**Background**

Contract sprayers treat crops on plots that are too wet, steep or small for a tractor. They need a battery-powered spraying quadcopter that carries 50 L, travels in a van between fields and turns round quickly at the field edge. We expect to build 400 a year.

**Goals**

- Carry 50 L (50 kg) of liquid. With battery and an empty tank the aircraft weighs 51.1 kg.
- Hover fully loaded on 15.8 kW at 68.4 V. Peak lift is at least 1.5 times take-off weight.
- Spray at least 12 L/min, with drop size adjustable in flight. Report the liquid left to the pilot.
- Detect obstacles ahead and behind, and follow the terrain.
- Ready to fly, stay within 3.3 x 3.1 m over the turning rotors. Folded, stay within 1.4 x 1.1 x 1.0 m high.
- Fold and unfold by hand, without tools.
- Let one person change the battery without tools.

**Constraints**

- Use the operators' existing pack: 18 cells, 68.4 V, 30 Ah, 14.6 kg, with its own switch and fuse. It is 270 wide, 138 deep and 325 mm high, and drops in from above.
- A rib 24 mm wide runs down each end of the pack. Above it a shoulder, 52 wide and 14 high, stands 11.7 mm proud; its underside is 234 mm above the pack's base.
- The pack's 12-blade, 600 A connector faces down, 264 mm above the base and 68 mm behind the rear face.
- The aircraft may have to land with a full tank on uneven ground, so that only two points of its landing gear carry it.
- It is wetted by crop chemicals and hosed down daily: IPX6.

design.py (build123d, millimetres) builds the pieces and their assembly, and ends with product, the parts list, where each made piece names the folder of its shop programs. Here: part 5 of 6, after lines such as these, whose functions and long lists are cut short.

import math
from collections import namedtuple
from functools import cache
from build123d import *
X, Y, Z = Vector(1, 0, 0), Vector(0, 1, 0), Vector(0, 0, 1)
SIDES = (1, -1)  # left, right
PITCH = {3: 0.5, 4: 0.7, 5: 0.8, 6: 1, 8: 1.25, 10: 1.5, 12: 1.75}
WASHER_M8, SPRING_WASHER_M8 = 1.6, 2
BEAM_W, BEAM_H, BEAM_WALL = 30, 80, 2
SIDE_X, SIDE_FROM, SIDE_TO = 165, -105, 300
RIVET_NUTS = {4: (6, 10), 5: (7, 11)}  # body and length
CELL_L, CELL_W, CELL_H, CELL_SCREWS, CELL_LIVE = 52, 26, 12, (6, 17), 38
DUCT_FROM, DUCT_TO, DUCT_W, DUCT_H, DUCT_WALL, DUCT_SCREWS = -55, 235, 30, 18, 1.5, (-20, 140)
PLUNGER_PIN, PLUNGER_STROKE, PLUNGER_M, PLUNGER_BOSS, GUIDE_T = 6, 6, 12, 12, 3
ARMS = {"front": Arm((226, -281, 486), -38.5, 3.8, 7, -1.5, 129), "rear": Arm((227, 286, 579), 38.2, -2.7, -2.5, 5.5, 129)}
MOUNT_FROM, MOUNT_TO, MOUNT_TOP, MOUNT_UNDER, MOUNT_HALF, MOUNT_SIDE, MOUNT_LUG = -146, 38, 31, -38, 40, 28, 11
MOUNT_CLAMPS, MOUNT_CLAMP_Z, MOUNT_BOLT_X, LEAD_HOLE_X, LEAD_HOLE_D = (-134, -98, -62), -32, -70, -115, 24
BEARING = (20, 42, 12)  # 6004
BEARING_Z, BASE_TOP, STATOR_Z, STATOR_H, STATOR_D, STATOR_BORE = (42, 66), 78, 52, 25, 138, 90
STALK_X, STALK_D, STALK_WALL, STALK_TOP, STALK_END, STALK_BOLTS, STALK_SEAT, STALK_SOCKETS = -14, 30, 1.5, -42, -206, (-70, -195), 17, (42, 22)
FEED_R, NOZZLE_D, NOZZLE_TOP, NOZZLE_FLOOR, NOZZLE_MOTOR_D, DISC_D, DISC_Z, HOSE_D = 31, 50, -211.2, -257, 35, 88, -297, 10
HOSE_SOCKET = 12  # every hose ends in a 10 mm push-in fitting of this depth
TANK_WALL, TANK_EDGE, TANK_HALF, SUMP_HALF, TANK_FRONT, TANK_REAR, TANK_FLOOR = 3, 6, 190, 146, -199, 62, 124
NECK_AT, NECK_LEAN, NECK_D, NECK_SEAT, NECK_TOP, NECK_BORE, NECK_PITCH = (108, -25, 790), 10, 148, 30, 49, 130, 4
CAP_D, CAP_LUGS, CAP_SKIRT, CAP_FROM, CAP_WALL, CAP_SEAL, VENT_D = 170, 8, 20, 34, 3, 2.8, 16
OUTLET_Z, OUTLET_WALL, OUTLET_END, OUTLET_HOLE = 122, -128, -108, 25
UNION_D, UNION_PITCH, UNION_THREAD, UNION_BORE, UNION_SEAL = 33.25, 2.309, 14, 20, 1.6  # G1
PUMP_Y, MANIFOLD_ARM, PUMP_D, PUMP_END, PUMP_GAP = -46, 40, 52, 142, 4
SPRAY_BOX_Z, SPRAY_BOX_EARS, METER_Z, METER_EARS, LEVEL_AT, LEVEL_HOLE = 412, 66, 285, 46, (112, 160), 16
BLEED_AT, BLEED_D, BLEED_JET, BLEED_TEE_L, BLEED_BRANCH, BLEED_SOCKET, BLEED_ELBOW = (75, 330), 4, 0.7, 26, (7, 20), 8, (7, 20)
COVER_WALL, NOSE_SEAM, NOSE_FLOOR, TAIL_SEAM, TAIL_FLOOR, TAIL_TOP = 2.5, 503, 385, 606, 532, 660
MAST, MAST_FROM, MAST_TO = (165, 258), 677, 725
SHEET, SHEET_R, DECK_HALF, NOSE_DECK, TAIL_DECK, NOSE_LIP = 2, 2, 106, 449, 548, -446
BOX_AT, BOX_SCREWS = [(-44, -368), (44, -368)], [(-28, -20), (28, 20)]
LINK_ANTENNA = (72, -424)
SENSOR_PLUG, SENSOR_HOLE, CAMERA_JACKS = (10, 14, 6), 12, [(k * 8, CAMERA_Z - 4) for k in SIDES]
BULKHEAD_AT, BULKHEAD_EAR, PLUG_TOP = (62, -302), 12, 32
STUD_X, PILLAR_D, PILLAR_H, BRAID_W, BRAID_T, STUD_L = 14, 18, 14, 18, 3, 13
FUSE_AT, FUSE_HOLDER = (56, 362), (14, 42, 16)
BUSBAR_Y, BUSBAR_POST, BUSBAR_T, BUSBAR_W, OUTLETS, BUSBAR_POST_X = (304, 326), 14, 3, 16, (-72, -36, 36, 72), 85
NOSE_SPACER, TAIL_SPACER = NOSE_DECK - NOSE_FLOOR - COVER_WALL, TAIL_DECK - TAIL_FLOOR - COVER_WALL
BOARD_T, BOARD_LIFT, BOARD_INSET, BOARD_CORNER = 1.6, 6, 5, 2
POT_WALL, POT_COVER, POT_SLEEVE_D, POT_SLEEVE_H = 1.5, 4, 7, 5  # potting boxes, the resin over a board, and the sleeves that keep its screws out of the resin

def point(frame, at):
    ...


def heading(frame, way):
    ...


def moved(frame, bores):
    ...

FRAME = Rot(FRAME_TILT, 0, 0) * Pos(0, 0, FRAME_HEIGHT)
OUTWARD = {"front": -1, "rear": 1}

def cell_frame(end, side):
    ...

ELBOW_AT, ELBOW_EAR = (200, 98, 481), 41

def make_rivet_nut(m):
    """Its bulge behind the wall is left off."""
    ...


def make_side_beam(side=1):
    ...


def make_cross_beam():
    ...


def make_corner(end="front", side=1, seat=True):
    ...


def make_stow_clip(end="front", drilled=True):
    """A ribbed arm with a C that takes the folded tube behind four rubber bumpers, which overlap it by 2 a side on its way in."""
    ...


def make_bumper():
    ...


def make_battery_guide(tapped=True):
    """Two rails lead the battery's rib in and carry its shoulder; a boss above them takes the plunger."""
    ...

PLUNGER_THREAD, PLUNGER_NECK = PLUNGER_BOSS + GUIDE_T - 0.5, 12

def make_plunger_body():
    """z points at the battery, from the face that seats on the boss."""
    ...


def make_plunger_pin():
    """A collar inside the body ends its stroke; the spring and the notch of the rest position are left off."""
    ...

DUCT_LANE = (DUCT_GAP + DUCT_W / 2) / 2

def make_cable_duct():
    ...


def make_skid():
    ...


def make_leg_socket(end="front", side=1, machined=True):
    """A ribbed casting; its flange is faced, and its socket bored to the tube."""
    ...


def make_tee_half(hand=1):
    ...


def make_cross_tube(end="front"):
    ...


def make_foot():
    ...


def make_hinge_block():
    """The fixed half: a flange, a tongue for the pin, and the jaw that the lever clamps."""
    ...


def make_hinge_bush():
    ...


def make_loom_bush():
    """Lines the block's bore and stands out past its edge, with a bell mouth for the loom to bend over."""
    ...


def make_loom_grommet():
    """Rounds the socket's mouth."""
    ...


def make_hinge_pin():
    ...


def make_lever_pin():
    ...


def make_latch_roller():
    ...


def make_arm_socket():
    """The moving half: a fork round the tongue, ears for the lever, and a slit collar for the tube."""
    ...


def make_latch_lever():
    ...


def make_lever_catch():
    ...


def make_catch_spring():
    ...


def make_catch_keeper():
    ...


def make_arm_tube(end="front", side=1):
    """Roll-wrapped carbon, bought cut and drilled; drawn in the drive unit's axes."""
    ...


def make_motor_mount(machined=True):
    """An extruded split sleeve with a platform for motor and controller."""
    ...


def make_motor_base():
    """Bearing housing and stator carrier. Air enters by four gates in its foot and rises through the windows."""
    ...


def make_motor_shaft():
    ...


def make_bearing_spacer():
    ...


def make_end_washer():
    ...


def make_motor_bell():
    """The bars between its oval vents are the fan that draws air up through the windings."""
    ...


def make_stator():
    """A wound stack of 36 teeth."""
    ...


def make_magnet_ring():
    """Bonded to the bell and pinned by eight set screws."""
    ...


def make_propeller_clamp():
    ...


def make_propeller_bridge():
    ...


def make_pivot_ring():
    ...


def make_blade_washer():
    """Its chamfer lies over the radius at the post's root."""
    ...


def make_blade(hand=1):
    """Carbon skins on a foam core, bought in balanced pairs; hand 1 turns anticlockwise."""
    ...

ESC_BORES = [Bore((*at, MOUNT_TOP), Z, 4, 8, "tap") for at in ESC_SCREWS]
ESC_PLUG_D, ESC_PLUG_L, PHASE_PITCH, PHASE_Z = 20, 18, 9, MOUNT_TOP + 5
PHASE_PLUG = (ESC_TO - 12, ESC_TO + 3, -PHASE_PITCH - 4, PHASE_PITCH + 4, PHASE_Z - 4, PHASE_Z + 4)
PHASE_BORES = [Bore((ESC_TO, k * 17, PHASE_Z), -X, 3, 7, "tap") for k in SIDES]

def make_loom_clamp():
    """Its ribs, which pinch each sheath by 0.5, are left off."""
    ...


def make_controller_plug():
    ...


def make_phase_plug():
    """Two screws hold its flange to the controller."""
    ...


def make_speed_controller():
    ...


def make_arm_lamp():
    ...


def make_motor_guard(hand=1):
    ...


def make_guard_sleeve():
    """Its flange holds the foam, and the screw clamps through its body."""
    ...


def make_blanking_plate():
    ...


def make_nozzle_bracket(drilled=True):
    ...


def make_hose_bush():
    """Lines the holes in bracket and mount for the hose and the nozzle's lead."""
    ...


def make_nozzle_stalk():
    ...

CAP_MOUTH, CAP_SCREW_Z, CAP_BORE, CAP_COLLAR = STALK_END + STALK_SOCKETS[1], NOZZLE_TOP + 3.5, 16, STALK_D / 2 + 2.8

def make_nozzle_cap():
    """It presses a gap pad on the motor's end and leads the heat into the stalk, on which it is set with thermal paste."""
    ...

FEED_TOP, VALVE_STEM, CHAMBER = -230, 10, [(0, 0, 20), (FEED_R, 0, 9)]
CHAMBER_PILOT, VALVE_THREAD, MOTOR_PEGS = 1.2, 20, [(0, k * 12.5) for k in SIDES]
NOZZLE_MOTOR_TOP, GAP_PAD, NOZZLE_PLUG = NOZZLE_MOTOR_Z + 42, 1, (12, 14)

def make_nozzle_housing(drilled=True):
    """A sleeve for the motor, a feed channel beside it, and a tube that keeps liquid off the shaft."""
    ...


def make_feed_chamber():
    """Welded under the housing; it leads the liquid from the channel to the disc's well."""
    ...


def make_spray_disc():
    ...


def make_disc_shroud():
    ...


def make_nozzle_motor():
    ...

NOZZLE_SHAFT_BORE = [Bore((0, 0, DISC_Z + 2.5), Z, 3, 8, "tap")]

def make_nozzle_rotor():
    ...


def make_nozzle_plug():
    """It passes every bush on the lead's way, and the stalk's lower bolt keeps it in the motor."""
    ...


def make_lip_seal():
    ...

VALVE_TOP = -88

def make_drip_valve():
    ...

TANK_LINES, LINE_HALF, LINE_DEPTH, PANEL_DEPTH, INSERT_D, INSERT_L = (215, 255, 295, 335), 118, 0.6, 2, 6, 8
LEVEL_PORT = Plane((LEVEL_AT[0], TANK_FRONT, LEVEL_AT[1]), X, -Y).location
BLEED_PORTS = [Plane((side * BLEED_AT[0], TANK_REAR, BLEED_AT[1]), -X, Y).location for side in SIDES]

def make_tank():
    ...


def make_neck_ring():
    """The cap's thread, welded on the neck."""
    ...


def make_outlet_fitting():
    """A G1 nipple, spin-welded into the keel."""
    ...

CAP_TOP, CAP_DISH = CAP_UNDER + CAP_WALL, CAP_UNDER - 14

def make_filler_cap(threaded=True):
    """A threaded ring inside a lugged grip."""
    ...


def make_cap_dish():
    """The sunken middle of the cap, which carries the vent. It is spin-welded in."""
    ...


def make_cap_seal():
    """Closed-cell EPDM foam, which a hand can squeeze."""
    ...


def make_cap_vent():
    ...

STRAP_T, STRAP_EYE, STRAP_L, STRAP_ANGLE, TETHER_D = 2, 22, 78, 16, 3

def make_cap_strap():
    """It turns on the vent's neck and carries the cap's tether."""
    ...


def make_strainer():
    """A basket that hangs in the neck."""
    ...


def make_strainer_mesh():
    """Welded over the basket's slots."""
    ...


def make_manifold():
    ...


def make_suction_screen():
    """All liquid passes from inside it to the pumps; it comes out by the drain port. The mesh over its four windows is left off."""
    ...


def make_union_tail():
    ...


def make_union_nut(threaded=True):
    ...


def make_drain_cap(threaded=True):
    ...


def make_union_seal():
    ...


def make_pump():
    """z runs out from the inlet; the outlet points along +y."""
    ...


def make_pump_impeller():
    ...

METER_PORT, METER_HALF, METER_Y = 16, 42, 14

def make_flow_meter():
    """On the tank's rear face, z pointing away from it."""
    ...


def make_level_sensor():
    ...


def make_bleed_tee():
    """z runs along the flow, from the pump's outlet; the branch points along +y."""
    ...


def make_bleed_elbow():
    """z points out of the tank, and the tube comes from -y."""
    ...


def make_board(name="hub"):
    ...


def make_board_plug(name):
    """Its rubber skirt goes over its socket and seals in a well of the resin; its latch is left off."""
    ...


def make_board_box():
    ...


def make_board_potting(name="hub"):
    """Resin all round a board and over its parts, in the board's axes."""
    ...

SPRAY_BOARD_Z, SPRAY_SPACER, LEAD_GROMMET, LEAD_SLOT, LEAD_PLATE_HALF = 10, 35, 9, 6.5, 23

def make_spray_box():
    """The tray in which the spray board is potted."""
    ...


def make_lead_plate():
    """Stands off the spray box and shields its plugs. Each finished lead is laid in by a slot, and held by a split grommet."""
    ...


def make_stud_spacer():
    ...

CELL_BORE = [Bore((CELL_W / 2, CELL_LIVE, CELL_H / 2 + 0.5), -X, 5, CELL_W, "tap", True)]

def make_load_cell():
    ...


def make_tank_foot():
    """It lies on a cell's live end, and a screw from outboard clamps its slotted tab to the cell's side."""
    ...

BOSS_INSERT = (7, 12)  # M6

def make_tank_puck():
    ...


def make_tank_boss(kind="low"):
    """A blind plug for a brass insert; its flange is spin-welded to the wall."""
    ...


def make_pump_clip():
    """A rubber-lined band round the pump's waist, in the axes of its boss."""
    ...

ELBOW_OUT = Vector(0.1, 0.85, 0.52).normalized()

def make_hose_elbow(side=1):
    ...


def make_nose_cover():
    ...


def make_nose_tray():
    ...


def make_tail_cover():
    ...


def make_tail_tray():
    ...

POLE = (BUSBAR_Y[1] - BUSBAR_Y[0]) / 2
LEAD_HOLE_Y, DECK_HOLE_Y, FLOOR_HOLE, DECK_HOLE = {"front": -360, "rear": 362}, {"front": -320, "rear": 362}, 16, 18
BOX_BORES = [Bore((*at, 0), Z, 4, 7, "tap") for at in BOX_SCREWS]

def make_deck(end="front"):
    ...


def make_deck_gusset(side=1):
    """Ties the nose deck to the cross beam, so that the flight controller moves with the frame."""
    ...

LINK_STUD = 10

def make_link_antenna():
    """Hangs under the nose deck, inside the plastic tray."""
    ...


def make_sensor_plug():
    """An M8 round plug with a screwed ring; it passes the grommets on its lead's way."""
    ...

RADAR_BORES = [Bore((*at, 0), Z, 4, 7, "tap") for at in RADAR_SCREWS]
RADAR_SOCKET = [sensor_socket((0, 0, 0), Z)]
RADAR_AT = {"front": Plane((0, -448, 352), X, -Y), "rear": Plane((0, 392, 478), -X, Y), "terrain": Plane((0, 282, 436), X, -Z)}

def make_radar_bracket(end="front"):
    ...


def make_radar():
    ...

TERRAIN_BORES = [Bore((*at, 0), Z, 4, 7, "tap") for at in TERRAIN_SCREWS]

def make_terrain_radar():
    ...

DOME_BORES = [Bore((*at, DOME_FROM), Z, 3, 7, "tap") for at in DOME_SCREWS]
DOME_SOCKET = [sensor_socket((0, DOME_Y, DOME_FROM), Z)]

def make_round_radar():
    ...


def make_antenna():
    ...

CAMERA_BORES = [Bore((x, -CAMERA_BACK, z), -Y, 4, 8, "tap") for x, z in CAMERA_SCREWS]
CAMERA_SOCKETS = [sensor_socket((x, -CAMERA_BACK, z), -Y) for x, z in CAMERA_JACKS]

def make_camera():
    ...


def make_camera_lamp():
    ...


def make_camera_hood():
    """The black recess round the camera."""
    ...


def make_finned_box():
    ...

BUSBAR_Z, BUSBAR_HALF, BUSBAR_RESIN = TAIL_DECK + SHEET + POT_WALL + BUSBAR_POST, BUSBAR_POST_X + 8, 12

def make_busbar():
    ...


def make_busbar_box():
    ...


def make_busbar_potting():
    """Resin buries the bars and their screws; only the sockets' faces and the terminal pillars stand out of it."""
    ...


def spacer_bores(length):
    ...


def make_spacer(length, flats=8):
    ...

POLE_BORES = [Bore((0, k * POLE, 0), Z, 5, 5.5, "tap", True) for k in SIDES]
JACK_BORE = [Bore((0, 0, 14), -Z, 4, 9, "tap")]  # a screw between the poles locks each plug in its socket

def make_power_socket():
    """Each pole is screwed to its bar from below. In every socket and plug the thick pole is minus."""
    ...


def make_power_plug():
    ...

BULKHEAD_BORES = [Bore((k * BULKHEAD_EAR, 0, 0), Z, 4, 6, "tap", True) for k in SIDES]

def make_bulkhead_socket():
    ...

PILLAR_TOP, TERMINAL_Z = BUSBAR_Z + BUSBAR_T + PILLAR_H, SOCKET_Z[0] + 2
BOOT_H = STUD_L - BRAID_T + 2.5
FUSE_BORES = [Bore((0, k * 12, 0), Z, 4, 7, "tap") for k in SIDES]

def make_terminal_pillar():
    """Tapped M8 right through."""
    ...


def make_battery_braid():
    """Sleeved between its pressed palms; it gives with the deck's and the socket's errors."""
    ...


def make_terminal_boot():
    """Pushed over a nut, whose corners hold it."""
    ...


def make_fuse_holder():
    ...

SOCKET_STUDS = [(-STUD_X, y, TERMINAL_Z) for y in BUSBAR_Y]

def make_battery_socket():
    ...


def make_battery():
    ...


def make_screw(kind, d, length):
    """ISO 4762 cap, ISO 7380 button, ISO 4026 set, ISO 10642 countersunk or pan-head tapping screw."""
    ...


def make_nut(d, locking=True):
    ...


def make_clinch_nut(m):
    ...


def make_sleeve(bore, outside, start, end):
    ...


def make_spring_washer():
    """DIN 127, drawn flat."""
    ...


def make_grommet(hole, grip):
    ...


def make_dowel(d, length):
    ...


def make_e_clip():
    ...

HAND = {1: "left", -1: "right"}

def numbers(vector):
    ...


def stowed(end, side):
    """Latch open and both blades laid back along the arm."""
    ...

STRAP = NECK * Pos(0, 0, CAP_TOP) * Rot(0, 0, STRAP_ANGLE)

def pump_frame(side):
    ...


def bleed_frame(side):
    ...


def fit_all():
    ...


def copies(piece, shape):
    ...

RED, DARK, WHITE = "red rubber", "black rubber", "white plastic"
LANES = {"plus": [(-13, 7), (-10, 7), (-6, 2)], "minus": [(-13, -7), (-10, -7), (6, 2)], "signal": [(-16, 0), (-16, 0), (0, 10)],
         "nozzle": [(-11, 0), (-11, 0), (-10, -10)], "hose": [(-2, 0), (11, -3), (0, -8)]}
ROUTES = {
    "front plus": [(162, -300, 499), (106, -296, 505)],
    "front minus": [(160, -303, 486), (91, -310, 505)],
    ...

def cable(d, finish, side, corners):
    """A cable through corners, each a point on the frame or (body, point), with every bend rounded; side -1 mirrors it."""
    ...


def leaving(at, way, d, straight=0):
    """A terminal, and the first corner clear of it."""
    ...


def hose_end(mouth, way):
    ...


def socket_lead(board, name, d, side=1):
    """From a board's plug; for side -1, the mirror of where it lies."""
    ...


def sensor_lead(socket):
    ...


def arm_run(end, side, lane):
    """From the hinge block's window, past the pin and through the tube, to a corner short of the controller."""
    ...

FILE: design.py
def lay_arm(end, side):
    board, hand, top = "hub" if end == "front" else "distribution", HAND[side], BUSBAR_Z + BUSBAR_T + PLUG_TOP
    for pole, finish, k in (("plus", RED, 0), ("minus", DARK, 1)):
        run, tip = arm_run(end, side, pole)
        across, up = LANES[pole][2]
        plug = (OUTLETS[-1], BUSBAR_Y[k], top) if end == "rear" else (BULKHEAD_AT[0], BULKHEAD_AT[1] + POLE * (1 - 2 * k), NOSE_DECK + SHEET + PLUG_TOP)
        cable(7, finish, side, [*leaving(plug, Z, 7), *ROUTES[f"{end} {pole}"][::-1], *run, tip(LEAD_HOLE_X, across, up), tip(LEAD_HOLE_X, across, MOUNT_TOP)])
        if end == "front":
            duct = [point(FRAME, (SIDE_X + DUCT_LANE * (2 * k - 1), v, -BEAM_H / 2 - 4.5)) for v in (DUCT_TO + 12, DUCT_FROM - 12)]
            cable(7, finish, side, [*leaving((OUTLETS[2], BUSBAR_Y[k], top), Z, 7), *ROUTES[f"feed {pole}"], *duct, *ROUTES[f"nose {pole}"],
                                    *leaving((*plug[:2], NOSE_DECK + SHEET), -Z, 7)[::-1]])
    run, tip = arm_run(end, side, "signal")
    cable(4, DARK, side, [*socket_lead(board, f"{hand} controller", 4, side), *ROUTES[f"{end} signal"][::-1], *run,
                          tip(LEAD_HOLE_X, *LANES["signal"][2]), tip(LEAD_HOLE_X, 0, MOUNT_TOP)])
    for across in (-PHASE_PITCH, 0, PHASE_PITCH):
        cable(5, DARK, side, [tip(PHASE_PLUG[1], across, PHASE_Z), tip(-63, across, PHASE_Z), tip(-57, across, STATOR_Z - 4)])
    cell = cell_frame(end, 1)
    lead = leaving(point(cell, (7, 0, 4)), heading(cell, -Y), 3) if end == "front" else leaving(point(cell, (7, CELL_L, 5)), heading(cell, Y), 3)
    cable(3, DARK, side, [*lead, *ROUTES[f"{end} cell"], *socket_lead(board, f"{hand} cell", 3, side)[::-1]])
    if end == "rear":
        run, tip = arm_run(end, side, "nozzle")
        drop = STALK_X - 4.2
        cable(4, DARK, side, [*socket_lead(board, f"{hand} nozzle", 4, side), *ROUTES["rear nozzle"][::-1], *run,
                              tip(MOUNT_BOLT_X, *LANES["nozzle"][2]), tip(drop, -2, -12), tip(drop, 0, STALK_TOP), tip(drop, 0, NOZZLE_MOTOR_TOP + NOZZLE_PLUG[1])])
        run, tip = arm_run(end, side, "hose")
        feed = STALK_X + FEED_R
        cable(HOSE_D, WHITE, side, [*hose_end(Vector(ELBOW_AT) + ELBOW_OUT * 34, ELBOW_OUT), *run,
                                    tip(MOUNT_BOLT_X + 8, *LANES["hose"][2]), tip(feed, 0, 8), tip(feed, 0, VALVE_TOP - HOSE_SOCKET)])


def lay_spray(side):
    port = Vector(METER_PORT, TANK_REAR + METER_Y, METER_Z)
    tee, (along, reach), (out, drop) = bleed_frame(1), BLEED_BRANCH, BLEED_ELBOW
    cable(HOSE_D, DARK, side, [*hose_end(point(tee, Z * BLEED_TEE_L), Y), *hose_end(port - Z * METER_HALF, -Z)[::-1]])
    branch, elbow = point(tee, (0, reach - BLEED_SOCKET, along)), point(BLEED_PORTS[0], (0, BLEED_SOCKET - drop, out))
    cable(BLEED_D, DARK, side, [*leaving(branch, Z, BLEED_D, BLEED_SOCKET), *ROUTES["bleed"], *leaving(elbow, -Z, BLEED_D, BLEED_SOCKET)[::-1]])
    cable(HOSE_D, DARK, side, [*hose_end(port + Z * METER_HALF, Z), *ROUTES["meter hose"], *hose_end(Vector(ELBOW_AT) - X * 24, -X)[::-1]])
    pump = f"{HAND[side]} pump"
    cable(5, DARK, side, [*socket_lead("spray", pump, 5, side), *ROUTES[pump], *leaving(point(pump_frame(1), (0, 3 - PUMP_D / 2, 78)), -Y, 5)[::-1]])


def lay_cables():
    for end in ARMS:
        for side in SIDES:
            lay_arm(end, side)
    studs = [leaving((STUD_X, y, PILLAR_TOP + BRAID_T + BOOT_H), Z, 4) for y in BUSBAR_Y]  # ring lugs under the pillars' boots
    fuse = [leaving((FUSE_AT[0], FUSE_AT[1] + k * 14, TAIL_DECK + SHEET + FUSE_HOLDER[2]), Z, 4) for k in SIDES]
    supply = lambda k: [p + X * (3 * k) for p in socket_lead("distribution", "supply", 4)[::-1]]
    cable(4, RED, 1, [*studs[0], *ROUTES["fuse"], *fuse[0][::-1]])
    cable(4, RED, 1, [*fuse[1], *ROUTES["supply plus"], *supply(1)])
    cable(4, DARK, 1, [*studs[1], *ROUTES["supply minus"], *supply(-1)])
    tap = leaving((BULKHEAD_AT[0] - 7, BULKHEAD_AT[1] - POLE, NOSE_DECK + SHEET + 9), -X, 4)
    cable(4, RED, 1, [*tap, *socket_lead("hub", "supply", 4)[::-1]])
    face = BOX_AT[1][1] - 30
    for side, x in zip(SIDES, (60, 20)):
        stud = leaving((side * LINK_ANTENNA[0], LINK_ANTENNA[1], NOSE_DECK + LINK_STUD), Z, 2)
        cable(2, DARK, 1, [*stud, *leaving((x, face, NOSE_DECK + 17), -Y, 2)[::-1]])
    cable(4, DARK, 1, [*leaving(sensor_lead(CAMERA_SOCKETS[0]), Y, 4), *ROUTES["video"], *leaving((44, BOX_AT[1][1] + 30, NOSE_DECK + 10), Y, 4)[::-1]])
    for side, start, board, end in ((-1, "trunk", "hub", "trunk"), (1, "payload", "spray", "supply")):
        duct = lambda x: [point(FRAME, (SIDE_X + x, v, -BEAM_H / 2 - 12.5)) for v in (DUCT_TO + 12, DUCT_FROM - 12)]
        cable(6, DARK, side, [*socket_lead("distribution", start, 6, side), *ROUTES[f"{start} aft"], *duct(-DUCT_LANE), *ROUTES[f"{start} fore"],
                              *socket_lead(board, end, 6, side)[::-1]])
        if board == "spray":
            link = [point(FRAME, (SIDE_X + DUCT_LANE - 1.7, v, -BEAM_H / 2 - 10)) for v in (DUCT_TO + 12, DUCT_FROM - 12)]
            cable(4, DARK, side, [*socket_lead("distribution", "link", 4), *ROUTES["link aft"], *link, *ROUTES["link fore"], *socket_lead(board, "link", 4)[::-1]])
        jack = leaving((side * (BOX_AT[1][0] + 12 * side), BOX_AT[1][1] + 30, NOSE_DECK + 19), Y, 3)
        cable(3, DARK, side, [*leaving((*MAST, MAST_FROM - 14), -Z, 3), *ROUTES["aerial aft"], *duct(DUCT_LANE), *ROUTES["aerial fore"], *jack[::-1]])
        lay_spray(side)
    radar = lambda name: sensor_lead(moved(RADAR_AT[name].location, RADAR_SOCKET)[0])
    units = [("rear radar", "distribution", -1, radar("rear"), -Y), ("terrain radar", "distribution", -1, radar("terrain"), Z),
             ("front radar", "hub", 1, radar("front"), Y),
             ("camera", "hub", 1, sensor_lead(CAMERA_SOCKETS[1]), Y), ("round radar", "hub", 1, sensor_lead(DOME_SOCKET[0]), -Z),
             ("flight controller", "hub", 1, (-24, BOX_AT[0][1] + 30, NOSE_DECK + 12), Y), ("radio", "hub", 1, (22, BOX_AT[1][1] + 30, NOSE_DECK + 12), Y),
             ("level sensor", "spray", 1, point(LEVEL_PORT, (-14, 0, 4)), -X), ("flow meter", "spray", -1, (20, TANK_REAR + 26, METER_Z), Y)]
    for name, board, side, at, way in units:
        d = 6 if name == "flight controller" else 4
        ends = [leaving(at, way, d), socket_lead(board, name, d, side)][::1 if board != "spray" else -1]
        cable(d, DARK, side, [*ends[0], *ROUTES[name], *ends[1][::-1]])
    tether = [(STRAP_L, 0, STRAP_T + 1.5), (106, 0, STRAP_T + 1.5), (106, 0, CAP_SKIRT - CAP_TOP - 4), (NECK_D / 2 + 3, 0, CAP_SKIRT - CAP_TOP - 6)]
    cable(TETHER_D, DARK, 1, [(body, point(STRAP, at)) for body, at in zip(("cap", "cap", "frame", "frame"), tether)])


def show():
    arms = [(end, side, f"{end} {HAND[side]} arm") for end in ARMS for side in SIDES]
    spun = lambda turns: {f"{name} rotor": 360 * turns * side * OUTWARD[end] for end, side, name in arms}
    spraying = {name: 2880 for side in SIDES for name in (f"rear {HAND[side]} arm spray disc", f"{HAND[side]} pump")}
    parked = {k: v + spun(5).get(k, 0) for end, side, _ in arms for k, v in stowed(end, side).items()}
    stages = [("rotor", "catch"), ("blade 1", "blade 2", "lever")]
    return [{"move": spun(1), "seconds": 1}, {"move": spun(5) | spraying, "seconds": 2, "steady": True},
            *[{"move": {k: v for k, v in parked.items() if k.endswith(stage)}, "seconds": 0.6} for stage in stages],
            *[{"move": {f"{end} {HAND[side]} arm": ARMS[end].fold for side in SIDES}, "seconds": 1.2} for end in ARMS]]


SPEC = {"grams": 51100, "volts": 68.4, "watts": 15800,
        "flows": [{"of": "water", "bar": 0.1, "in": [0, OUTLET_WALL, OUTLET_Z], "out": numbers(point(bleed_frame(side), Z * (BLEED_TEE_L - 3))),
                   "bore": 6} for side in SIDES]}


BLACK, BLACK_METAL, GREY, WHITE_PE, CARBON, STEEL = "#1d1d1e plastic", "#1f1f21 anodised", "#8d98a8 plastic", "#e4e4e4 plastic", "#333436 plastic", "stainless steel"
MOTOR = "frameless outrunner motor 138 x 25, 60 rpm/V, 68 V 4 kW, 9 kW peak"
CONTROLLER = "potted field-oriented speed controller 80 V 200 A with isolated CAN and PWM inputs and position lamp"
NOZZLE_MOTOR = "sealed brushless motor 35 x 42 with driver and socket, 68 V 180 W, 12000 rpm"
PUMP = "impeller pump with brushless motor and driver, 68 V 120 W, 8 L/min at 2 bar, G1 inlet, 10 mm push-in outlet"
PLUNGER = "stainless indexing plunger M12 with spring and rest position, 6 mm pin"
CAMERA = "camera module with two lamps, 12 V 8 W"


def made(folder, material, finish, **more):
    return {"folder": folder, "material": material, "finish": finish, **more}


def bought(name, finish, **more):
    return {"bought": name, "finish": finish, **more}


def sealed_plug(name, grams):
    return bought(f"keyed latching {name}, overmoulded with a sealing skirt", "black rubber", grams=grams)


def thread(male, d, pitch, start, end):
    return {"male": male, "d": d, "pitch": pitch, "from": numbers(start), "to": numbers(end)}


def tapped(bores):
    return [thread(False, b.d, PITCH[b.d], b.at, Vector(b.at) + Vector(b.way) * b.depth) for b in bores]


def jacks(sockets):
    return [thread(False, 8, 1, b.at, Vector(b.at) + Vector(b.way) * b.depth) for b in sockets]


if __name__ == "__main__":
    fit_all()
    lay_cables()
    assembly = Compound(children=[
        *copies("Cross beam", make_cross_beam()),  # Cross beam
        *copies("Side beam left", make_side_beam(1)),  # Side beam left
        *copies("Side beam right", make_side_beam(-1)),  # Side beam right
        *copies("Front corner left", make_corner("front", 1)),  # Front corner left
        *copies("Front corner right", make_corner("front", -1)),  # Front corner right
        *copies("Rear corner left", make_corner("rear", 1)),  # Rear corner left
        *copies("Rear corner right", make_corner("rear", -1)),  # Rear corner right
        *copies("Front arm clip", make_stow_clip("front")),  # Front arm clip
        *copies("Rear arm clip", make_stow_clip("rear")),  # Rear arm clip
        *copies("Battery guide", make_battery_guide()),  # Battery guide
        *copies("Plunger body", make_plunger_body()),  # Plunger body
        *copies("Plunger pin", make_plunger_pin()),  # Plunger pin
        *copies("Cable duct", make_cable_duct()),  # Cable duct
        *copies("Skid", make_skid()),  # Skid
        *copies("Foot", make_foot()),  # Foot
        *copies("Front leg socket left", make_leg_socket("front", 1)),  # Front leg socket left
        *copies("Front leg socket right", make_leg_socket("front", -1)),  # Front leg socket right
        *copies("Front cross tube", make_cross_tube("front")),  # Front cross tube
        *copies("Rear leg socket left", make_leg_socket("rear", 1)),  # Rear leg socket left
        *copies("Rear leg socket right", make_leg_socket("rear", -1)),  # Rear leg socket right
        *copies("Rear cross tube", make_cross_tube("rear")),  # Rear cross tube
        *copies("Tee half A", make_tee_half(1)),  # Tee half A
        *copies("Tee half B", make_tee_half(-1)),  # Tee half B
        *copies("Hinge block", make_hinge_block()),  # Hinge block
        *copies("Hinge bush", make_hinge_bush()),  # Hinge bush
        *copies("Hinge pin", make_hinge_pin()),  # Hinge pin
        *copies("Arm socket", make_arm_socket()),  # Arm socket
        *copies("Latch lever", make_latch_lever()),  # Latch lever
        *copies("Lever pin", make_lever_pin()),  # Lever pin
        *copies("Latch roller", make_latch_roller()),  # Latch roller
        *copies("Lever catch", make_lever_catch()),  # Lever catch
        *copies("Catch spring", make_catch_spring()),  # Catch spring
        *copies("Catch keeper", make_catch_keeper()),  # Catch keeper
        *copies("Front arm tube left", make_arm_tube("front", 1)),  # Front arm tube left
        *copies("Front arm tube right", make_arm_tube("front", -1)),  # Front arm tube right
        *copies("Rear arm tube left", make_arm_tube("rear", 1)),  # Rear arm tube left
        *copies("Rear arm tube right", make_arm_tube("rear", -1)),  # Rear arm tube right
        *copies("Motor mount", make_motor_mount()),  # Motor mount
        *copies("Motor base", make_motor_base()),  # Motor base
        *copies("Motor shaft", make_motor_shaft()),  # Motor shaft
        *copies("Bearing spacer", make_bearing_spacer()),  # Bearing spacer
        *copies("End washer", make_end_washer()),  # End washer
        *copies("Motor bell", make_motor_bell()),  # Motor bell
        *copies("Stator", make_stator()),  # Stator
        *copies("Magnet ring", make_magnet_ring()),  # Magnet ring
        *copies("Bearing outer ring", make_sleeve(27.1, BEARING[1], 0, BEARING[2])),  # Bearing outer ring
        *copies("Bearing inner ring", make_sleeve(BEARING[0], 27, 0, BEARING[2])),  # Bearing inner ring
        *copies("Propeller clamp", make_propeller_clamp()),  # Propeller clamp
        *copies("Propeller bridge", make_propeller_bridge()),  # Propeller bridge
        *copies("Blade washer", make_blade_washer()),  # Blade washer
        *copies("Pivot ring", make_pivot_ring()),  # Pivot ring
        *copies("Blade anticlockwise", make_blade(1)),  # Blade anticlockwise
        *copies("Blade clockwise", make_blade(-1)),  # Blade clockwise
        *copies("Speed controller", make_speed_controller()),  # Speed controller
        *copies("Arm lamp", make_arm_lamp()),  # Arm lamp
        *copies("Controller plug", make_controller_plug()),  # Controller plug
        *copies("Phase plug", make_phase_plug()),  # Phase plug
        *copies("Motor guard A", make_motor_guard(1)),  # Motor guard A
        *copies("Motor guard B", make_motor_guard(-1)),  # Motor guard B
        *copies("Blanking plate", make_blanking_plate()),  # Blanking plate
        *copies("Nozzle bracket", make_nozzle_bracket()),  # Nozzle bracket
        *copies("Nozzle stalk", make_nozzle_stalk()),  # Nozzle stalk
        *copies("Nozzle cap", make_nozzle_cap()),  # Nozzle cap
        *copies("Nozzle housing", make_nozzle_housing()),  # Nozzle housing
        *copies("Feed chamber", make_feed_chamber()),  # Feed chamber
        *copies("Spray disc", make_spray_disc()),  # Spray disc
        *copies("Disc shroud", make_disc_shroud()),  # Disc shroud
        *copies("Nozzle motor", make_nozzle_motor()),  # Nozzle motor
        *copies("Nozzle motor rotor", make_nozzle_rotor()),  # Nozzle motor rotor
        *copies("Gap pad", make_sleeve(CAP_BORE, NOZZLE_MOTOR_D - 1, 0, GAP_PAD)),  # Gap pad
        *copies("Nozzle plug", make_nozzle_plug()),  # Nozzle plug
        *copies("Lip seal", make_lip_seal()),  # Lip seal
        *copies("Anti-drip valve", make_drip_valve()),  # Anti-drip valve
        *copies("Tank", make_tank()),  # Tank
        *copies("Neck ring", make_neck_ring()),  # Neck ring
        *copies("Outlet fitting", make_outlet_fitting()),  # Outlet fitting
        *copies("Low tank boss", make_tank_boss("low")),  # Low tank boss
        *copies("Tall tank boss", make_tank_boss("tall")),  # Tall tank boss
        *copies("Strainer", make_strainer()),  # Strainer
        *copies("Strainer mesh", make_strainer_mesh()),  # Strainer mesh
        *copies("Filler cap", make_filler_cap()),  # Filler cap
        *copies("Cap dish", make_cap_dish()),  # Cap dish
        *copies("Cap seal", make_cap_seal()),  # Cap seal
        *copies("Cap vent", make_cap_vent()),  # Cap vent
        *copies("Cap strap", make_cap_strap()),  # Cap strap
        *copies("Manifold", make_manifold()),  # Manifold
        *copies("Suction screen", make_suction_screen()),  # Suction screen
        *copies("Union tail", make_union_tail()),  # Union tail
        *copies("Lead plate", make_lead_plate()),  # Lead plate
        *copies("Union nut", make_union_nut()),  # Union nut
        *copies("Drain cap", make_drain_cap()),  # Drain cap
        *copies("Union seal", make_union_seal()),  # Union seal
        *copies("Pump", make_pump()),  # Pump
        *copies("Pump impeller", make_pump_impeller()),  # Pump impeller
        *copies("Pump clip", make_pump_clip()),  # Pump clip
        *copies("Bleed tee", make_bleed_tee()),  # Bleed tee
        *copies("Bleed elbow", make_bleed_elbow()),  # Bleed elbow
        *copies("Flow meter", make_flow_meter()),  # Flow meter
        *copies("Level sensor", make_level_sensor()),  # Level sensor
        *copies("Port bung", make_grommet(LEVEL_HOLE, TANK_WALL)),  # Port bung
        *copies("Spray box", make_spray_box()),  # Spray box
        *copies("Tank foot", make_tank_foot()),  # Tank foot
        *copies("Tank puck", make_tank_puck()),  # Tank puck
        *copies("Load cell", make_load_cell()),  # Load cell
        *copies("Hose elbow left", make_hose_elbow(1)),  # Hose elbow left
        *copies("Hose elbow right", make_hose_elbow(-1)),  # Hose elbow right
        *copies("Nose cover", make_nose_cover()),  # Nose cover
        *copies("Nose tray", make_nose_tray()),  # Nose tray
        *copies("Tail cover", make_tail_cover()),  # Tail cover
        *copies("Tail tray", make_tail_tray()),  # Tail tray
        *copies("Nose deck", make_deck("front")),  # Nose deck
        *copies("Tail deck", make_deck("rear")),  # Tail deck
        *copies("Deck gusset left", make_deck_gusset(1)),  # Deck gusset left
        *copies("Deck gusset right", make_deck_gusset(-1)),  # Deck gusset right
        *copies("Front radar bracket", make_radar_bracket("front")),  # Front radar bracket
        *copies("Rear radar bracket", make_radar_bracket("rear")),  # Rear radar bracket
        *copies("Camera hood", make_camera_hood()),  # Camera hood
        *copies("Busbar", make_busbar()),  # Busbar
        *copies("Hub board", make_board("hub")),  # Hub board
        *copies("Distribution board", make_board("distribution")),  # Distribution board
        *copies("Spray board", make_board("spray")),  # Spray board
        *copies("Board box", make_board_box()),  # Board box
        *copies("Busbar box", make_busbar_box()),  # Busbar box
        *copies("Hub potting", make_board_potting("hub")),  # Hub potting
        *copies("Distribution potting", make_board_potting("distribution")),  # Distribution potting
        *copies("Spray potting", make_board_potting("spray")),  # Spray potting
        *copies("Busbar potting", make_busbar_potting()),  # Busbar potting
        *copies("Lower potting sleeve", make_sleeve(4.3, POT_SLEEVE_D, POT_WALL - BOARD_LIFT, 0)),  # Lower potting sleeve
        *copies("Upper potting sleeve", make_sleeve(3.2, POT_SLEEVE_D, BOARD_T, BOARD_T + POT_SLEEVE_H)),  # Upper potting sleeve
        *copies("Supply plug", make_board_plug("Supply plug")),  # Supply plug
        *copies("Payload plug", make_board_plug("Payload plug")),  # Payload plug
        *copies("Tap plug", make_board_plug("Tap plug")),  # Tap plug
        *copies("Motor plug", make_board_plug("Motor plug")),  # Motor plug
        *copies("Accessory plug", make_board_plug("Accessory plug")),  # Accessory plug
        *copies("Trunk plug", make_board_plug("Trunk plug")),  # Trunk plug
        *copies("Flight plug", make_board_plug("Flight plug")),  # Flight plug
        *copies("Throttle plug", make_board_plug("Throttle plug")),  # Throttle plug
        *copies("Level plug", make_board_plug("Level plug")),  # Level plug
        *copies("Flow plug", make_board_plug("Flow plug")),  # Flow plug
        *copies("Link plug", make_board_plug("Link plug")),  # Link plug
        *copies("Cell plug", make_board_plug("Cell plug")),  # Cell plug
        *copies("Sensor plug", make_sensor_plug()),  # Sensor plug
        *copies("Radar", make_radar()),  # Radar
        *copies("Terrain radar", make_terrain_radar()),  # Terrain radar
        *copies("Round radar", make_round_radar()),  # Round radar
        *copies("Antenna", make_antenna()),  # Antenna
        *copies("Link antenna", make_link_antenna()),  # Link antenna
        *copies("Camera", make_camera()),  # Camera
        *copies("Camera lamp", make_camera_lamp()),  # Camera lamp
        *copies("Flight controller", make_finned_box()),  # Flight controller
        *copies("Radio and positioning unit", make_finned_box()),  # Radio and positioning unit
        *copies("Battery", make_battery()),  # Battery
        *copies("Battery socket", make_battery_socket()),  # Battery socket
        *copies("Power socket", make_power_socket()),  # Power socket
        *copies("Power plug", make_power_plug()),  # Power plug
        *copies("Bulkhead socket", make_bulkhead_socket()),  # Bulkhead socket
        *copies("Terminal pillar", make_terminal_pillar()),  # Terminal pillar
        *copies("Battery braid", make_battery_braid()),  # Battery braid
        *copies("Terminal boot", make_terminal_boot()),  # Terminal boot
        *copies("Fuse holder", make_fuse_holder()),  # Fuse holder
        *copies("Insulating post", make_spacer(BUSBAR_POST, 12)),  # Insulating post
        *copies("Nose spacer", make_spacer(NOSE_SPACER)),  # Nose spacer
        *copies("Tail spacer", make_spacer(TAIL_SPACER)),  # Tail spacer
        *copies("Rivet nut M4", make_rivet_nut(4)),  # Rivet nut M4
        *copies("Rivet nut M5", make_rivet_nut(5)),  # Rivet nut M5
        *copies("Clinch nut M4", make_clinch_nut(4)),  # Clinch nut M4
        *copies("Clip bumper", make_bumper()),  # Clip bumper
        *copies("Guard sleeve", make_guard_sleeve()),  # Guard sleeve
        *copies("Loom clamp", make_loom_clamp()),  # Loom clamp
        *copies("Loom bush", make_loom_bush()),  # Loom bush
        *copies("Loom grommet", make_loom_grommet()),  # Loom grommet
        *copies("Hose bush", make_hose_bush()),  # Hose bush
        *copies("Lead grommet", make_grommet(LEAD_GROMMET, SHEET)),  # Lead grommet
        *copies("Stud spacer", make_stud_spacer()),  # Stud spacer
        *copies("Board standoff", make_sleeve(3, 4.2, 0, SHEET + BOARD_LIFT)),  # Board standoff
        *copies("Tank insert", make_sleeve(5, INSERT_D, -INSERT_L, 0)),  # Tank insert
        *copies("Boss insert", make_sleeve(6, BOSS_INSERT[0], -BOSS_INSERT[1], 0)),  # Boss insert
        *copies("Floor grommet", make_grommet(FLOOR_HOLE, COVER_WALL + SHEET)),  # Floor grommet
        *copies("Deck grommet", make_grommet(DECK_HOLE, SHEET)),  # Deck grommet
        *copies("Pin clip", make_e_clip()),  # Pin clip
        *copies("Thin nut M16", make_nut(16, False)),  # Thin nut M16
        *copies("Thin nut M12", make_nut(12, False)),  # Thin nut M12
        *copies("Thin nut M6", make_nut(6, False)),  # Thin nut M6
        *copies("Nut M8", make_nut(8, False)),  # Nut M8
        *copies("Lock nut M4", make_nut(4)),  # Lock nut M4
        *copies("Lock nut M5", make_nut(5)),  # Lock nut M5
        *copies("Lock nut M10", make_nut(10)),  # Lock nut M10
        *copies("Washer M8", make_sleeve(8.4, 16, 0, WASHER_M8)),  # Washer M8
        *copies("Spring washer M8", make_spring_washer()),  # Spring washer M8
        *copies("Dowel 3x20", make_dowel(3, 20)),  # Dowel 3x20
        *copies("Dowel 4x10", make_dowel(4, 10)),  # Dowel 4x10
        *copies("Dowel 5x12", make_dowel(5, 12)),  # Dowel 5x12
        *copies("Dowel 5x20", make_dowel(5, 20)),  # Dowel 5x20
        *copies("Dowel 5x45", make_dowel(5, 45)),  # Dowel 5x45
        *copies("Button screw M3x8", make_screw("ISO7380", 3, 8)),  # Button screw M3x8
        *copies("Button screw M3x12", make_screw("ISO7380", 3, 12)),  # Button screw M3x12
        *copies("Button screw M4x8", make_screw("ISO7380", 4, 8)),  # Button screw M4x8
        *copies("Button screw M4x10", make_screw("ISO7380", 4, 10)),  # Button screw M4x10
        *copies("Button screw M4x12", make_screw("ISO7380", 4, 12)),  # Button screw M4x12
        *copies("Button screw M4x20", make_screw("ISO7380", 4, 20)),  # Button screw M4x20
        *copies("Button screw M5x8", make_screw("ISO7380", 5, 8)),  # Button screw M5x8
        *copies("Button screw M5x10", make_screw("ISO7380", 5, 10)),  # Button screw M5x10
        *copies("Button screw M5x12", make_screw("ISO7380", 5, 12)),  # Button screw M5x12
        *copies("Button screw M6x12", make_screw("ISO7380", 6, 12)),  # Button screw M6x12
        *copies("Button screw M8x16", make_screw("ISO7380", 8, 16)),  # Button screw M8x16
        *copies("Button screw M8x30", make_screw("ISO7380", 8, 30)),  # Button screw M8x30
        *copies("Cap screw M4x10", make_screw("ISO4762", 4, 10)),  # Cap screw M4x10
        *copies("Cap screw M4x14", make_screw("ISO4762", 4, 14)),  # Cap screw M4x14
        *copies("Cap screw M4x16", make_screw("ISO4762", 4, 16)),  # Cap screw M4x16
        *copies("Cap screw M4x20", make_screw("ISO4762", 4, 20)),  # Cap screw M4x20
        *copies("Cap screw M4x25", make_screw("ISO4762", 4, 25)),  # Cap screw M4x25
        *copies("Cap screw M4x40", make_screw("ISO4762", 4, 40)),  # Cap screw M4x40
        *copies("Cap screw M4x45", make_screw("ISO4762", 4, 45)),  # Cap screw M4x45
        *copies("Cap screw M5x10", make_screw("ISO4762", 5, 10)),  # Cap screw M5x10
        *copies("Cap screw M5x12", make_screw("ISO4762", 5, 12)),  # Cap screw M5x12
        *copies("Cap screw M5x20", make_screw("ISO4762", 5, 20)),  # Cap screw M5x20
        *copies("Cap screw M5x25", make_screw("ISO4762", 5, 25)),  # Cap screw M5x25
        *copies("Cap screw M5x45", make_screw("ISO4762", 5, 45)),  # Cap screw M5x45
        *copies("Cap screw M5x60", make_screw("ISO4762", 5, 60)),  # Cap screw M5x60
        *copies("Cap screw M5x65", make_screw("ISO4762", 5, 65)),  # Cap screw M5x65
        *copies("Cap screw M6x20", make_screw("ISO4762", 6, 20)),  # Cap screw M6x20
        *copies("Cap screw M8x25", make_screw("ISO4762", 8, 25)),  # Cap screw M8x25
        *copies("Countersunk screw M6x16", make_screw("ISO10642", 6, 16)),  # Countersunk screw M6x16
        *copies("Countersunk screw M6x40", make_screw("ISO10642", 6, 40)),  # Countersunk screw M6x40
        *copies("Set screw M3x5", make_screw("ISO4026", 3, 5)),  # Set screw M3x5

        *copies("Set screw M6x8", make_screw("ISO4026", 6, 8)),  # Set screw M6x8
        *copies("Tapping screw 2.9x9.5", make_screw("TAPPING", 2.9, 9.5)),  # Tapping screw 2.9x9.5
        *copies("Tapping screw 2.9x13", make_screw("TAPPING", 2.9, 13)),  # Tapping screw 2.9x13
        *copies("Tapping screw 4.2x13", make_screw("TAPPING", 4.2, 13)),  # Tapping screw 4.2x13
    ])

    product = {
        "name": "50 L folding spray quadcopter",
        "yearly": 400,
        "pieces": {
            "Cross beam": made("cross_beam", "aluminium 6061-T6", BLACK_METAL),
            "Side beam left": made("side_beam_left", "aluminium 6061-T6", BLACK_METAL),
            "Side beam right": made("side_beam_right", "aluminium 6061-T6", BLACK_METAL),
            "Front corner left": made("front_corner_left", "aluminium 6061-T6", BLACK_METAL),
            "Front corner right": made("front_corner_right", "aluminium 6061-T6", BLACK_METAL),
            "Rear corner left": made("rear_corner_left", "aluminium 6061-T6", BLACK_METAL),
            "Rear corner right": made("rear_corner_right", "aluminium 6061-T6", BLACK_METAL),
            "Front arm clip": made("front_arm_clip", "PA6-GF30", BLACK),
            "Rear arm clip": made("rear_arm_clip", "PA6-GF30", BLACK),
            "Battery guide": made("battery_guide", "PA6-GF30", BLACK),
            "Plunger body": bought(PLUNGER, STEEL, grams=18, threads=[thread(True, PLUNGER_M, PITCH[PLUNGER_M], (0, 0, 0), Z * PLUNGER_THREAD)]),
            "Plunger pin": bought(PLUNGER, BLACK, grams=12),
            "Cable duct": made("cable_duct", "PVC", BLACK),
            "Skid": made("skid", "aluminium 6061-T6", "black paint"),
            "Foot": made("foot", "rubber EPDM", "black rubber"),
            "Front leg socket left": made("front_leg_socket_left", "aluminium A356", "black paint"),
            "Front leg socket right": made("front_leg_socket_right", "aluminium A356", "black paint"),
            "Front cross tube": made("front_cross_tube", "aluminium 6061-T6", BLACK_METAL),
            "Rear leg socket left": made("rear_leg_socket_left", "aluminium A356", "black paint"),
            "Rear leg socket right": made("rear_leg_socket_right", "aluminium A356", "black paint"),
            "Rear cross tube": made("rear_cross_tube", "aluminium 6061-T6", BLACK_METAL),
            "Tee half A": made("tee_half_a", "PA6-GF30", BLACK),
            "Tee half B": made("tee_half_b", "PA6-GF30", BLACK),
            "Hinge block": made("hinge_block", "aluminium 7075-T6", BLACK_METAL),
            "Hinge bush": made("hinge_bush", "phosphor bronze", "bronze"),
            "Hinge pin": made("hinge_pin", "alloy steel 42CrMo4", "#1f1f21 zinc"),
            "Arm socket": made("arm_socket", "aluminium 6061-T6", BLACK_METAL),
            "Latch lever": made("latch_lever", "aluminium 6061-T6", BLACK_METAL),
            "Lever pin": made("lever_pin", "stainless steel 303", "blackened steel"),
            "Latch roller": made("latch_roller", "alloy steel 42CrMo4", "zinc steel"),
            "Lever catch": made("lever_catch", "acetal (POM)", BLACK),
            "Catch spring": made("catch_spring", "stainless steel 304", "stainless steel"),
            "Catch keeper": made("catch_keeper", "PA6-GF30", BLACK),
            "Front arm tube left": bought("carbon fibre tube 50 x 46 x 765, drilled, front left", CARBON, grams=355, material="carbon fibre"),
            "Front arm tube right": bought("carbon fibre tube 50 x 46 x 765, drilled, front right", CARBON, grams=355, material="carbon fibre"),
            "Rear arm tube left": bought("carbon fibre tube 50 x 46 x 765, drilled, rear left", CARBON, grams=355, material="carbon fibre"),
            "Rear arm tube right": bought("carbon fibre tube 50 x 46 x 765, drilled, rear right", CARBON, grams=355, material="carbon fibre"),
            "Motor mount": made("motor_mount", "aluminium 6061-T6", BLACK_METAL),
            "Motor base": made("motor_base", "aluminium 6061-T6", BLACK_METAL),
            "Motor shaft": made("motor_shaft", "stainless steel 303", "stainless steel"),
            "Bearing spacer": made("bearing_spacer", "aluminium 6061-T6", "aluminium"),
            "End washer": made("end_washer", "stainless steel 303", "stainless steel"),
            "Motor bell": made("motor_bell", "aluminium 6061-T6", BLACK_METAL),
            "Stator": bought(MOTOR, "copper", grams=1150),
            "Magnet ring": bought(MOTOR, BLACK_METAL, grams=560),
            "Bearing outer ring": bought("BEARING 6004", "steel"),
            "Bearing inner ring": bought("BEARING 6004", "steel"),
            "Propeller clamp": made("propeller_clamp", "aluminium 7075-T6", BLACK_METAL),
            "Propeller bridge": made("propeller_bridge", "aluminium 7075-T6", BLACK_METAL),
            "Blade washer": made("blade_washer", "PTFE", "light grey plastic"),
            "Pivot ring": bought("O-ring 14 x 1.5, FKM", "black rubber", grams=0.2, material="rubber FKM"),
            "Blade anticlockwise": bought("folding carbon propeller blade 53 inch, anticlockwise", CARBON, grams=215, material="carbon fibre"),
            "Blade clockwise": bought("folding carbon propeller blade 53 inch, clockwise", CARBON, grams=215, material="carbon fibre"),
            "Speed controller": bought(CONTROLLER, BLACK_METAL, grams=430, threads=tapped(ESC_BORES + PHASE_BORES)),
            "Arm lamp": bought(CONTROLLER, "light grey plastic", grams=10),
            "Controller plug": bought("keyed round plug 100 V 150 A, two poles, CAN and PWM, sealed", "orange plastic", grams=14),
            "Phase plug": bought("keyed three-pole motor plug 200 A peak, sealed, with screw flange", BLACK, grams=10),
            "Motor guard A": made("motor_guard_a", "foam", "#2c2d2e plastic"),
            "Motor guard B": made("motor_guard_b", "foam", "#2c2d2e plastic"),
            "Blanking plate": made("blanking_plate", "aluminium 5052-H32", BLACK_METAL),
            "Nozzle bracket": made("nozzle_bracket", "PA6-GF30", BLACK),
            "Nozzle stalk": made("nozzle_stalk", "aluminium 6061-T6", BLACK_METAL),
            "Nozzle cap": made("nozzle_cap", "aluminium 6061-T6", BLACK_METAL),
            "Nozzle housing": made("nozzle_housing", "PP-GF30", BLACK),
            "Feed chamber": made("feed_chamber", "PP-GF30", BLACK),
            "Spray disc": made("spray_disc", "PP-GF30", BLACK),
            "Disc shroud": made("disc_shroud", "PP-GF30", BLACK),
            "Nozzle motor": bought(NOZZLE_MOTOR, "steel", grams=110),
            "Nozzle motor rotor": bought(NOZZLE_MOTOR, "stainless steel", grams=50, threads=tapped(NOZZLE_SHAFT_BORE)),
            "Gap pad": bought("thermal gap pad 34 x 16 x 1, 5 W/mK", "light grey plastic", grams=2, material="silicone"),
            "Nozzle plug": bought("keyed sealed round plug 12 mm, 100 V, two poles of 10 A and two signals", BLACK, grams=3),
            "Lip seal": bought("shaft lip seal 6 x 12 x 4", "black rubber", grams=1, material="rubber FKM"),
            "Anti-drip valve": bought("inline anti-drip check valve, 10 mm push-in, 0.3 bar, M10", BLACK, grams=20,
                                      threads=[thread(True, VALVE_STEM, PITCH[VALVE_STEM], Z * FEED_TOP, Z * (FEED_TOP - VALVE_THREAD))]),
            "Tank": made("tank", "HDPE", WHITE_PE),
            "Neck ring": made("neck_ring", "HDPE", WHITE_PE),
            "Outlet fitting": made("outlet_fitting", "HDPE", WHITE_PE),
            "Low tank boss": made("low_tank_boss", "HDPE", WHITE_PE),
            "Tall tank boss": made("tall_tank_boss", "HDPE", WHITE_PE),
            "Strainer": made("strainer", "PP", BLACK),
            "Strainer mesh": bought("polypropylene filter mesh disc, 50 mesh", "light grey plastic", grams=2, material="PP"),
            "Filler cap": made("filler_cap", "PP", BLACK),
            "Cap dish": made("cap_dish", "PP", BLACK),
            "Cap seal": made("cap_seal", "foam", "black rubber"),
            "Cap vent": bought("tank breather valve M16", BLACK, grams=18, threads=[thread(True, VENT_D, 2, Z * (CAP_DISH - 10), Z * (CAP_DISH + CAP_WALL))]),
            "Cap strap": made("cap_strap", "rubber EPDM", "black rubber"),
            "Manifold": made("manifold", "PP-GF30", BLACK),
            "Suction screen": bought("line strainer element 25 x 85, 50 mesh stainless", "blue plastic", grams=6),
            "Union tail": made("union_tail", "PP", BLACK),
            "Lead plate": made("lead_plate", "aluminium 5052-H32", BLACK_METAL),
            "Union nut": made("union_nut", "PP-GF30", BLACK),
            "Drain cap": made("drain_cap", "PP-GF30", BLACK),
            "Union seal": made("union_seal", "rubber EPDM", "black rubber"),
            "Pump": bought(PUMP, BLACK, grams=330, threads=[thread(True, UNION_D, UNION_PITCH, (0, 0, 0), Z * UNION_THREAD)]),
            "Pump impeller": bought(PUMP, BLACK, grams=70),
            "Pump clip": bought("rubber-lined stainless P-clip 46 x 15, DIN 3016", "black rubber", grams=24),
            "Bleed tee": bought("push-in stem tee 10 mm, with a 4 mm branch and a 0.7 mm restrictor", BLACK, grams=7),
            "Bleed elbow": bought("push-in tank elbow for 4 mm tube", BLACK, grams=4),
            "Flow meter": bought("two-channel impeller flow meter 5 V, 10 L/min a channel, 10 mm push-in ports", BLACK, grams=120),
            "Level sensor": bought("push-in liquid level sensor 5 V", BLACK, grams=12),
            "Port bung": bought("sealing bung for a 16 mm hole", "black rubber", grams=1, material="rubber EPDM"),
            "Spray box": made("spray_box", "PA6-GF30", BLACK),
            "Tank foot": made("tank_foot", "aluminium 6061-T6", BLACK_METAL),
            "Tank puck": made("tank_puck", "aluminium 6061-T6", BLACK_METAL),
            "Load cell": bought("sealed beam load cell 50 kg, 350 ohm", BLACK_METAL, grams=40, threads=tapped(CELL_BORE)),
            "Hose elbow left": bought("push-fit hose elbow 10 mm with mounting ear, left", BLACK, grams=15),
            "Hose elbow right": bought("push-fit hose elbow 10 mm with mounting ear, right", BLACK, grams=15),
            "Nose cover": made("nose_cover", "ASA", GREY),
            "Nose tray": made("nose_tray", "ASA", GREY),
            "Tail cover": made("tail_cover", "ASA", GREY),
            "Tail tray": made("tail_tray", "ASA", GREY),
            "Nose deck": made("nose_deck", "aluminium 5052-H32", BLACK_METAL),
            "Tail deck": made("tail_deck", "aluminium 5052-H32", BLACK_METAL),
            "Deck gusset left": made("deck_gusset_left", "aluminium 5052-H32", BLACK_METAL),
            "Deck gusset right": made("deck_gusset_right", "aluminium 5052-H32", BLACK_METAL),
            "Front radar bracket": made("front_radar_bracket", "aluminium 5052-H32", BLACK_METAL),
            "Rear radar bracket": made("rear_radar_bracket", "aluminium 5052-H32", BLACK_METAL),
            "Camera hood": made("camera_hood", "ASA", BLACK),
            "Busbar": made("busbar", "copper", "tin"),
            "Hub board": made("hub_board", "FR4", "green plastic"),
            "Distribution board": made("distribution_board", "FR4", "green plastic"),
            "Spray board": made("spray_board", "FR4", "green plastic"),
            "Board box": bought("ABS potting box 146 x 62 x 12, drilled", BLACK, grams=21, material="ABS"),
            "Busbar box": bought("ABS potting box 192 x 45 x 31, drilled", BLACK, grams=35, material="ABS"),
            "Hub potting": bought("clear elastic polyurethane potting resin, 70 ml", "clear", material="TPU", grams=75),
            "Distribution potting": bought("clear elastic polyurethane potting resin, 65 ml", "clear", material="TPU", grams=70),
            "Spray potting": bought("clear elastic polyurethane potting resin, 50 ml", "clear", material="TPU", grams=55),
            "Busbar potting": bought("polyurethane potting resin, 160 ml", "black rubber", grams=175),
            "Lower potting sleeve": bought("nylon spacer 4.3 x 7 x 4.5", BLACK, grams=0.2, material="PA6"),
            "Upper potting sleeve": bought("aluminium spacer 3.2 x 7 x 5", "aluminium", grams=0.4),
            "Supply plug": sealed_plug("Mega-Fit plug, four poles of 23 A", 9),
            "Payload plug": sealed_plug("Mega-Fit plug, two poles of 23 A", 6),
            "Tap plug": sealed_plug("Mini-Fit plug, two poles of 9 A", 2),
            "Motor plug": sealed_plug("Mini-Fit plug, four poles of 9 A", 3),
            "Accessory plug": sealed_plug("Micro-Fit plug, four poles", 2),
            "Trunk plug": sealed_plug("Micro-Fit plug, ten poles", 4),
            "Flight plug": sealed_plug("Micro-Fit plug, twelve poles", 4),
            "Throttle plug": sealed_plug("Micro-Fit plug, six poles", 3),
            "Level plug": sealed_plug("JST XA plug, three poles", 1),
            "Flow plug": sealed_plug("JST XA plug, five poles", 2),
            "Link plug": sealed_plug("JST XA plug, six poles", 2),
            "Cell plug": sealed_plug("JST XA plug, four poles", 2),
            "Sensor plug": bought("sealed M8 round plug, four poles, screw-locked", BLACK, grams=3, threads=[thread(True, 8, 1, (0, 0, 0), Z * -SENSOR_PLUG[2])]),
            "Radar": bought("millimetre-wave obstacle radar 12 V 3 W, CAN", BLACK, grams=170, threads=tapped(RADAR_BORES) + jacks(RADAR_SOCKET)),
            "Terrain radar": bought("terrain-following radar 12 V 2 W, CAN", BLACK, grams=60, threads=tapped(TERRAIN_BORES) + jacks(RADAR_SOCKET)),
            "Round radar": bought("all-round radar 12 V 5 W, CAN", GREY, grams=220, threads=tapped(DOME_BORES) + jacks(DOME_SOCKET)),
            "Antenna": bought("RTK helix antenna with M12 stud", GREY, grams=35, threads=[thread(True, 12, PITCH[12], (0, 0, 0), Z * -14)]),
            "Link antenna": bought("2.4 and 5.8 GHz sleeve dipole with M6 stud", BLACK, grams=9,
                                   threads=[thread(True, 6, PITCH[6], (0, 0, 0), Z * LINK_STUD)]),
            "Camera": bought(CAMERA, "#3a3a3c plastic", grams=110, threads=tapped(CAMERA_BORES) + jacks(CAMERA_SOCKETS)),
            "Camera lamp": bought(CAMERA, "light grey plastic", grams=2),
            "Flight controller": bought("flight controller with damped inertial unit, barometer, two CAN ports and PWM outputs, 12 V 5 W", BLACK_METAL, grams=130,
                                        threads=tapped(BOX_BORES)),
            "Radio and positioning unit": bought("radio link and dual-antenna RTK receiver, 12 V 6 W", BLACK_METAL, grams=120, threads=tapped(BOX_BORES)),
            "Battery": bought("lithium battery pack 18S 68.4 V 30 Ah in a hard case, with BMS protection, thermistor, fuse and soft-start switch",
                              "#9b9da0 plastic", grams=14600),
            "Battery socket": bought("12-blade battery connector 100 V 600 A, with M8 studs, guide pins and contacts that float 1 mm", BLACK, grams=260,
                                     threads=[thread(True, 8, PITCH[8], at, Vector(at) + Z * STUD_L) for at in SOCKET_STUDS]),
            "Power socket": bought("keyed two-pole busbar socket 100 V 150 A", "orange plastic", grams=18, threads=tapped(POLE_BORES + JACK_BORE)),
            "Power plug": bought("keyed two-pole plug 100 V 150 A, screw-locked", "orange plastic", grams=16),
            "Bulkhead socket": bought("keyed two-pole panel socket 100 V 150 A", "orange plastic", grams=22, threads=tapped(BULKHEAD_BORES + JACK_BORE)),
            "Terminal pillar": made("terminal_pillar", "copper", "tin", threads=[thread(False, 8, PITCH[8], (0, 0, 0), Z * PILLAR_H)]),
            "Battery braid": bought("sleeved flexible copper braid 50 mm2 with pressed M8 palms", "tin", grams=40, material="copper"),
            "Terminal boot": bought("insulating cap for an M8 nut", "black rubber", grams=1.5, material="rubber EPDM"),
            "Fuse holder": bought("sealed fuse holder with a 6.3 x 32 fuse, 25 A 250 V DC", BLACK, grams=16, threads=tapped(FUSE_BORES)),
            "Insulating post": bought("busbar insulator M4 x 14", "red plastic", grams=4, threads=tapped(spacer_bores(BUSBAR_POST))),
            "Nose spacer": bought("aluminium hexagon spacer M4, nose", "aluminium", grams=9, threads=tapped(spacer_bores(NOSE_SPACER))),
            "Tail spacer": bought("aluminium hexagon spacer M4, tail", "aluminium", grams=2, threads=tapped(spacer_bores(TAIL_SPACER))),
            "Rivet nut M4": bought("flush blind rivet nut M4, knurled", STEEL, grams=1.2,
                                   threads=[thread(False, 4, PITCH[4], (0, 0, 0), Z * -RIVET_NUTS[4][1])]),
            "Rivet nut M5": bought("flush blind rivet nut M5, knurled", STEEL, grams=1.6,
                                   threads=[thread(False, 5, PITCH[5], (0, 0, 0), Z * -RIVET_NUTS[5][1])]),
            "Clinch nut M4": bought("CLINCH M4", STEEL),
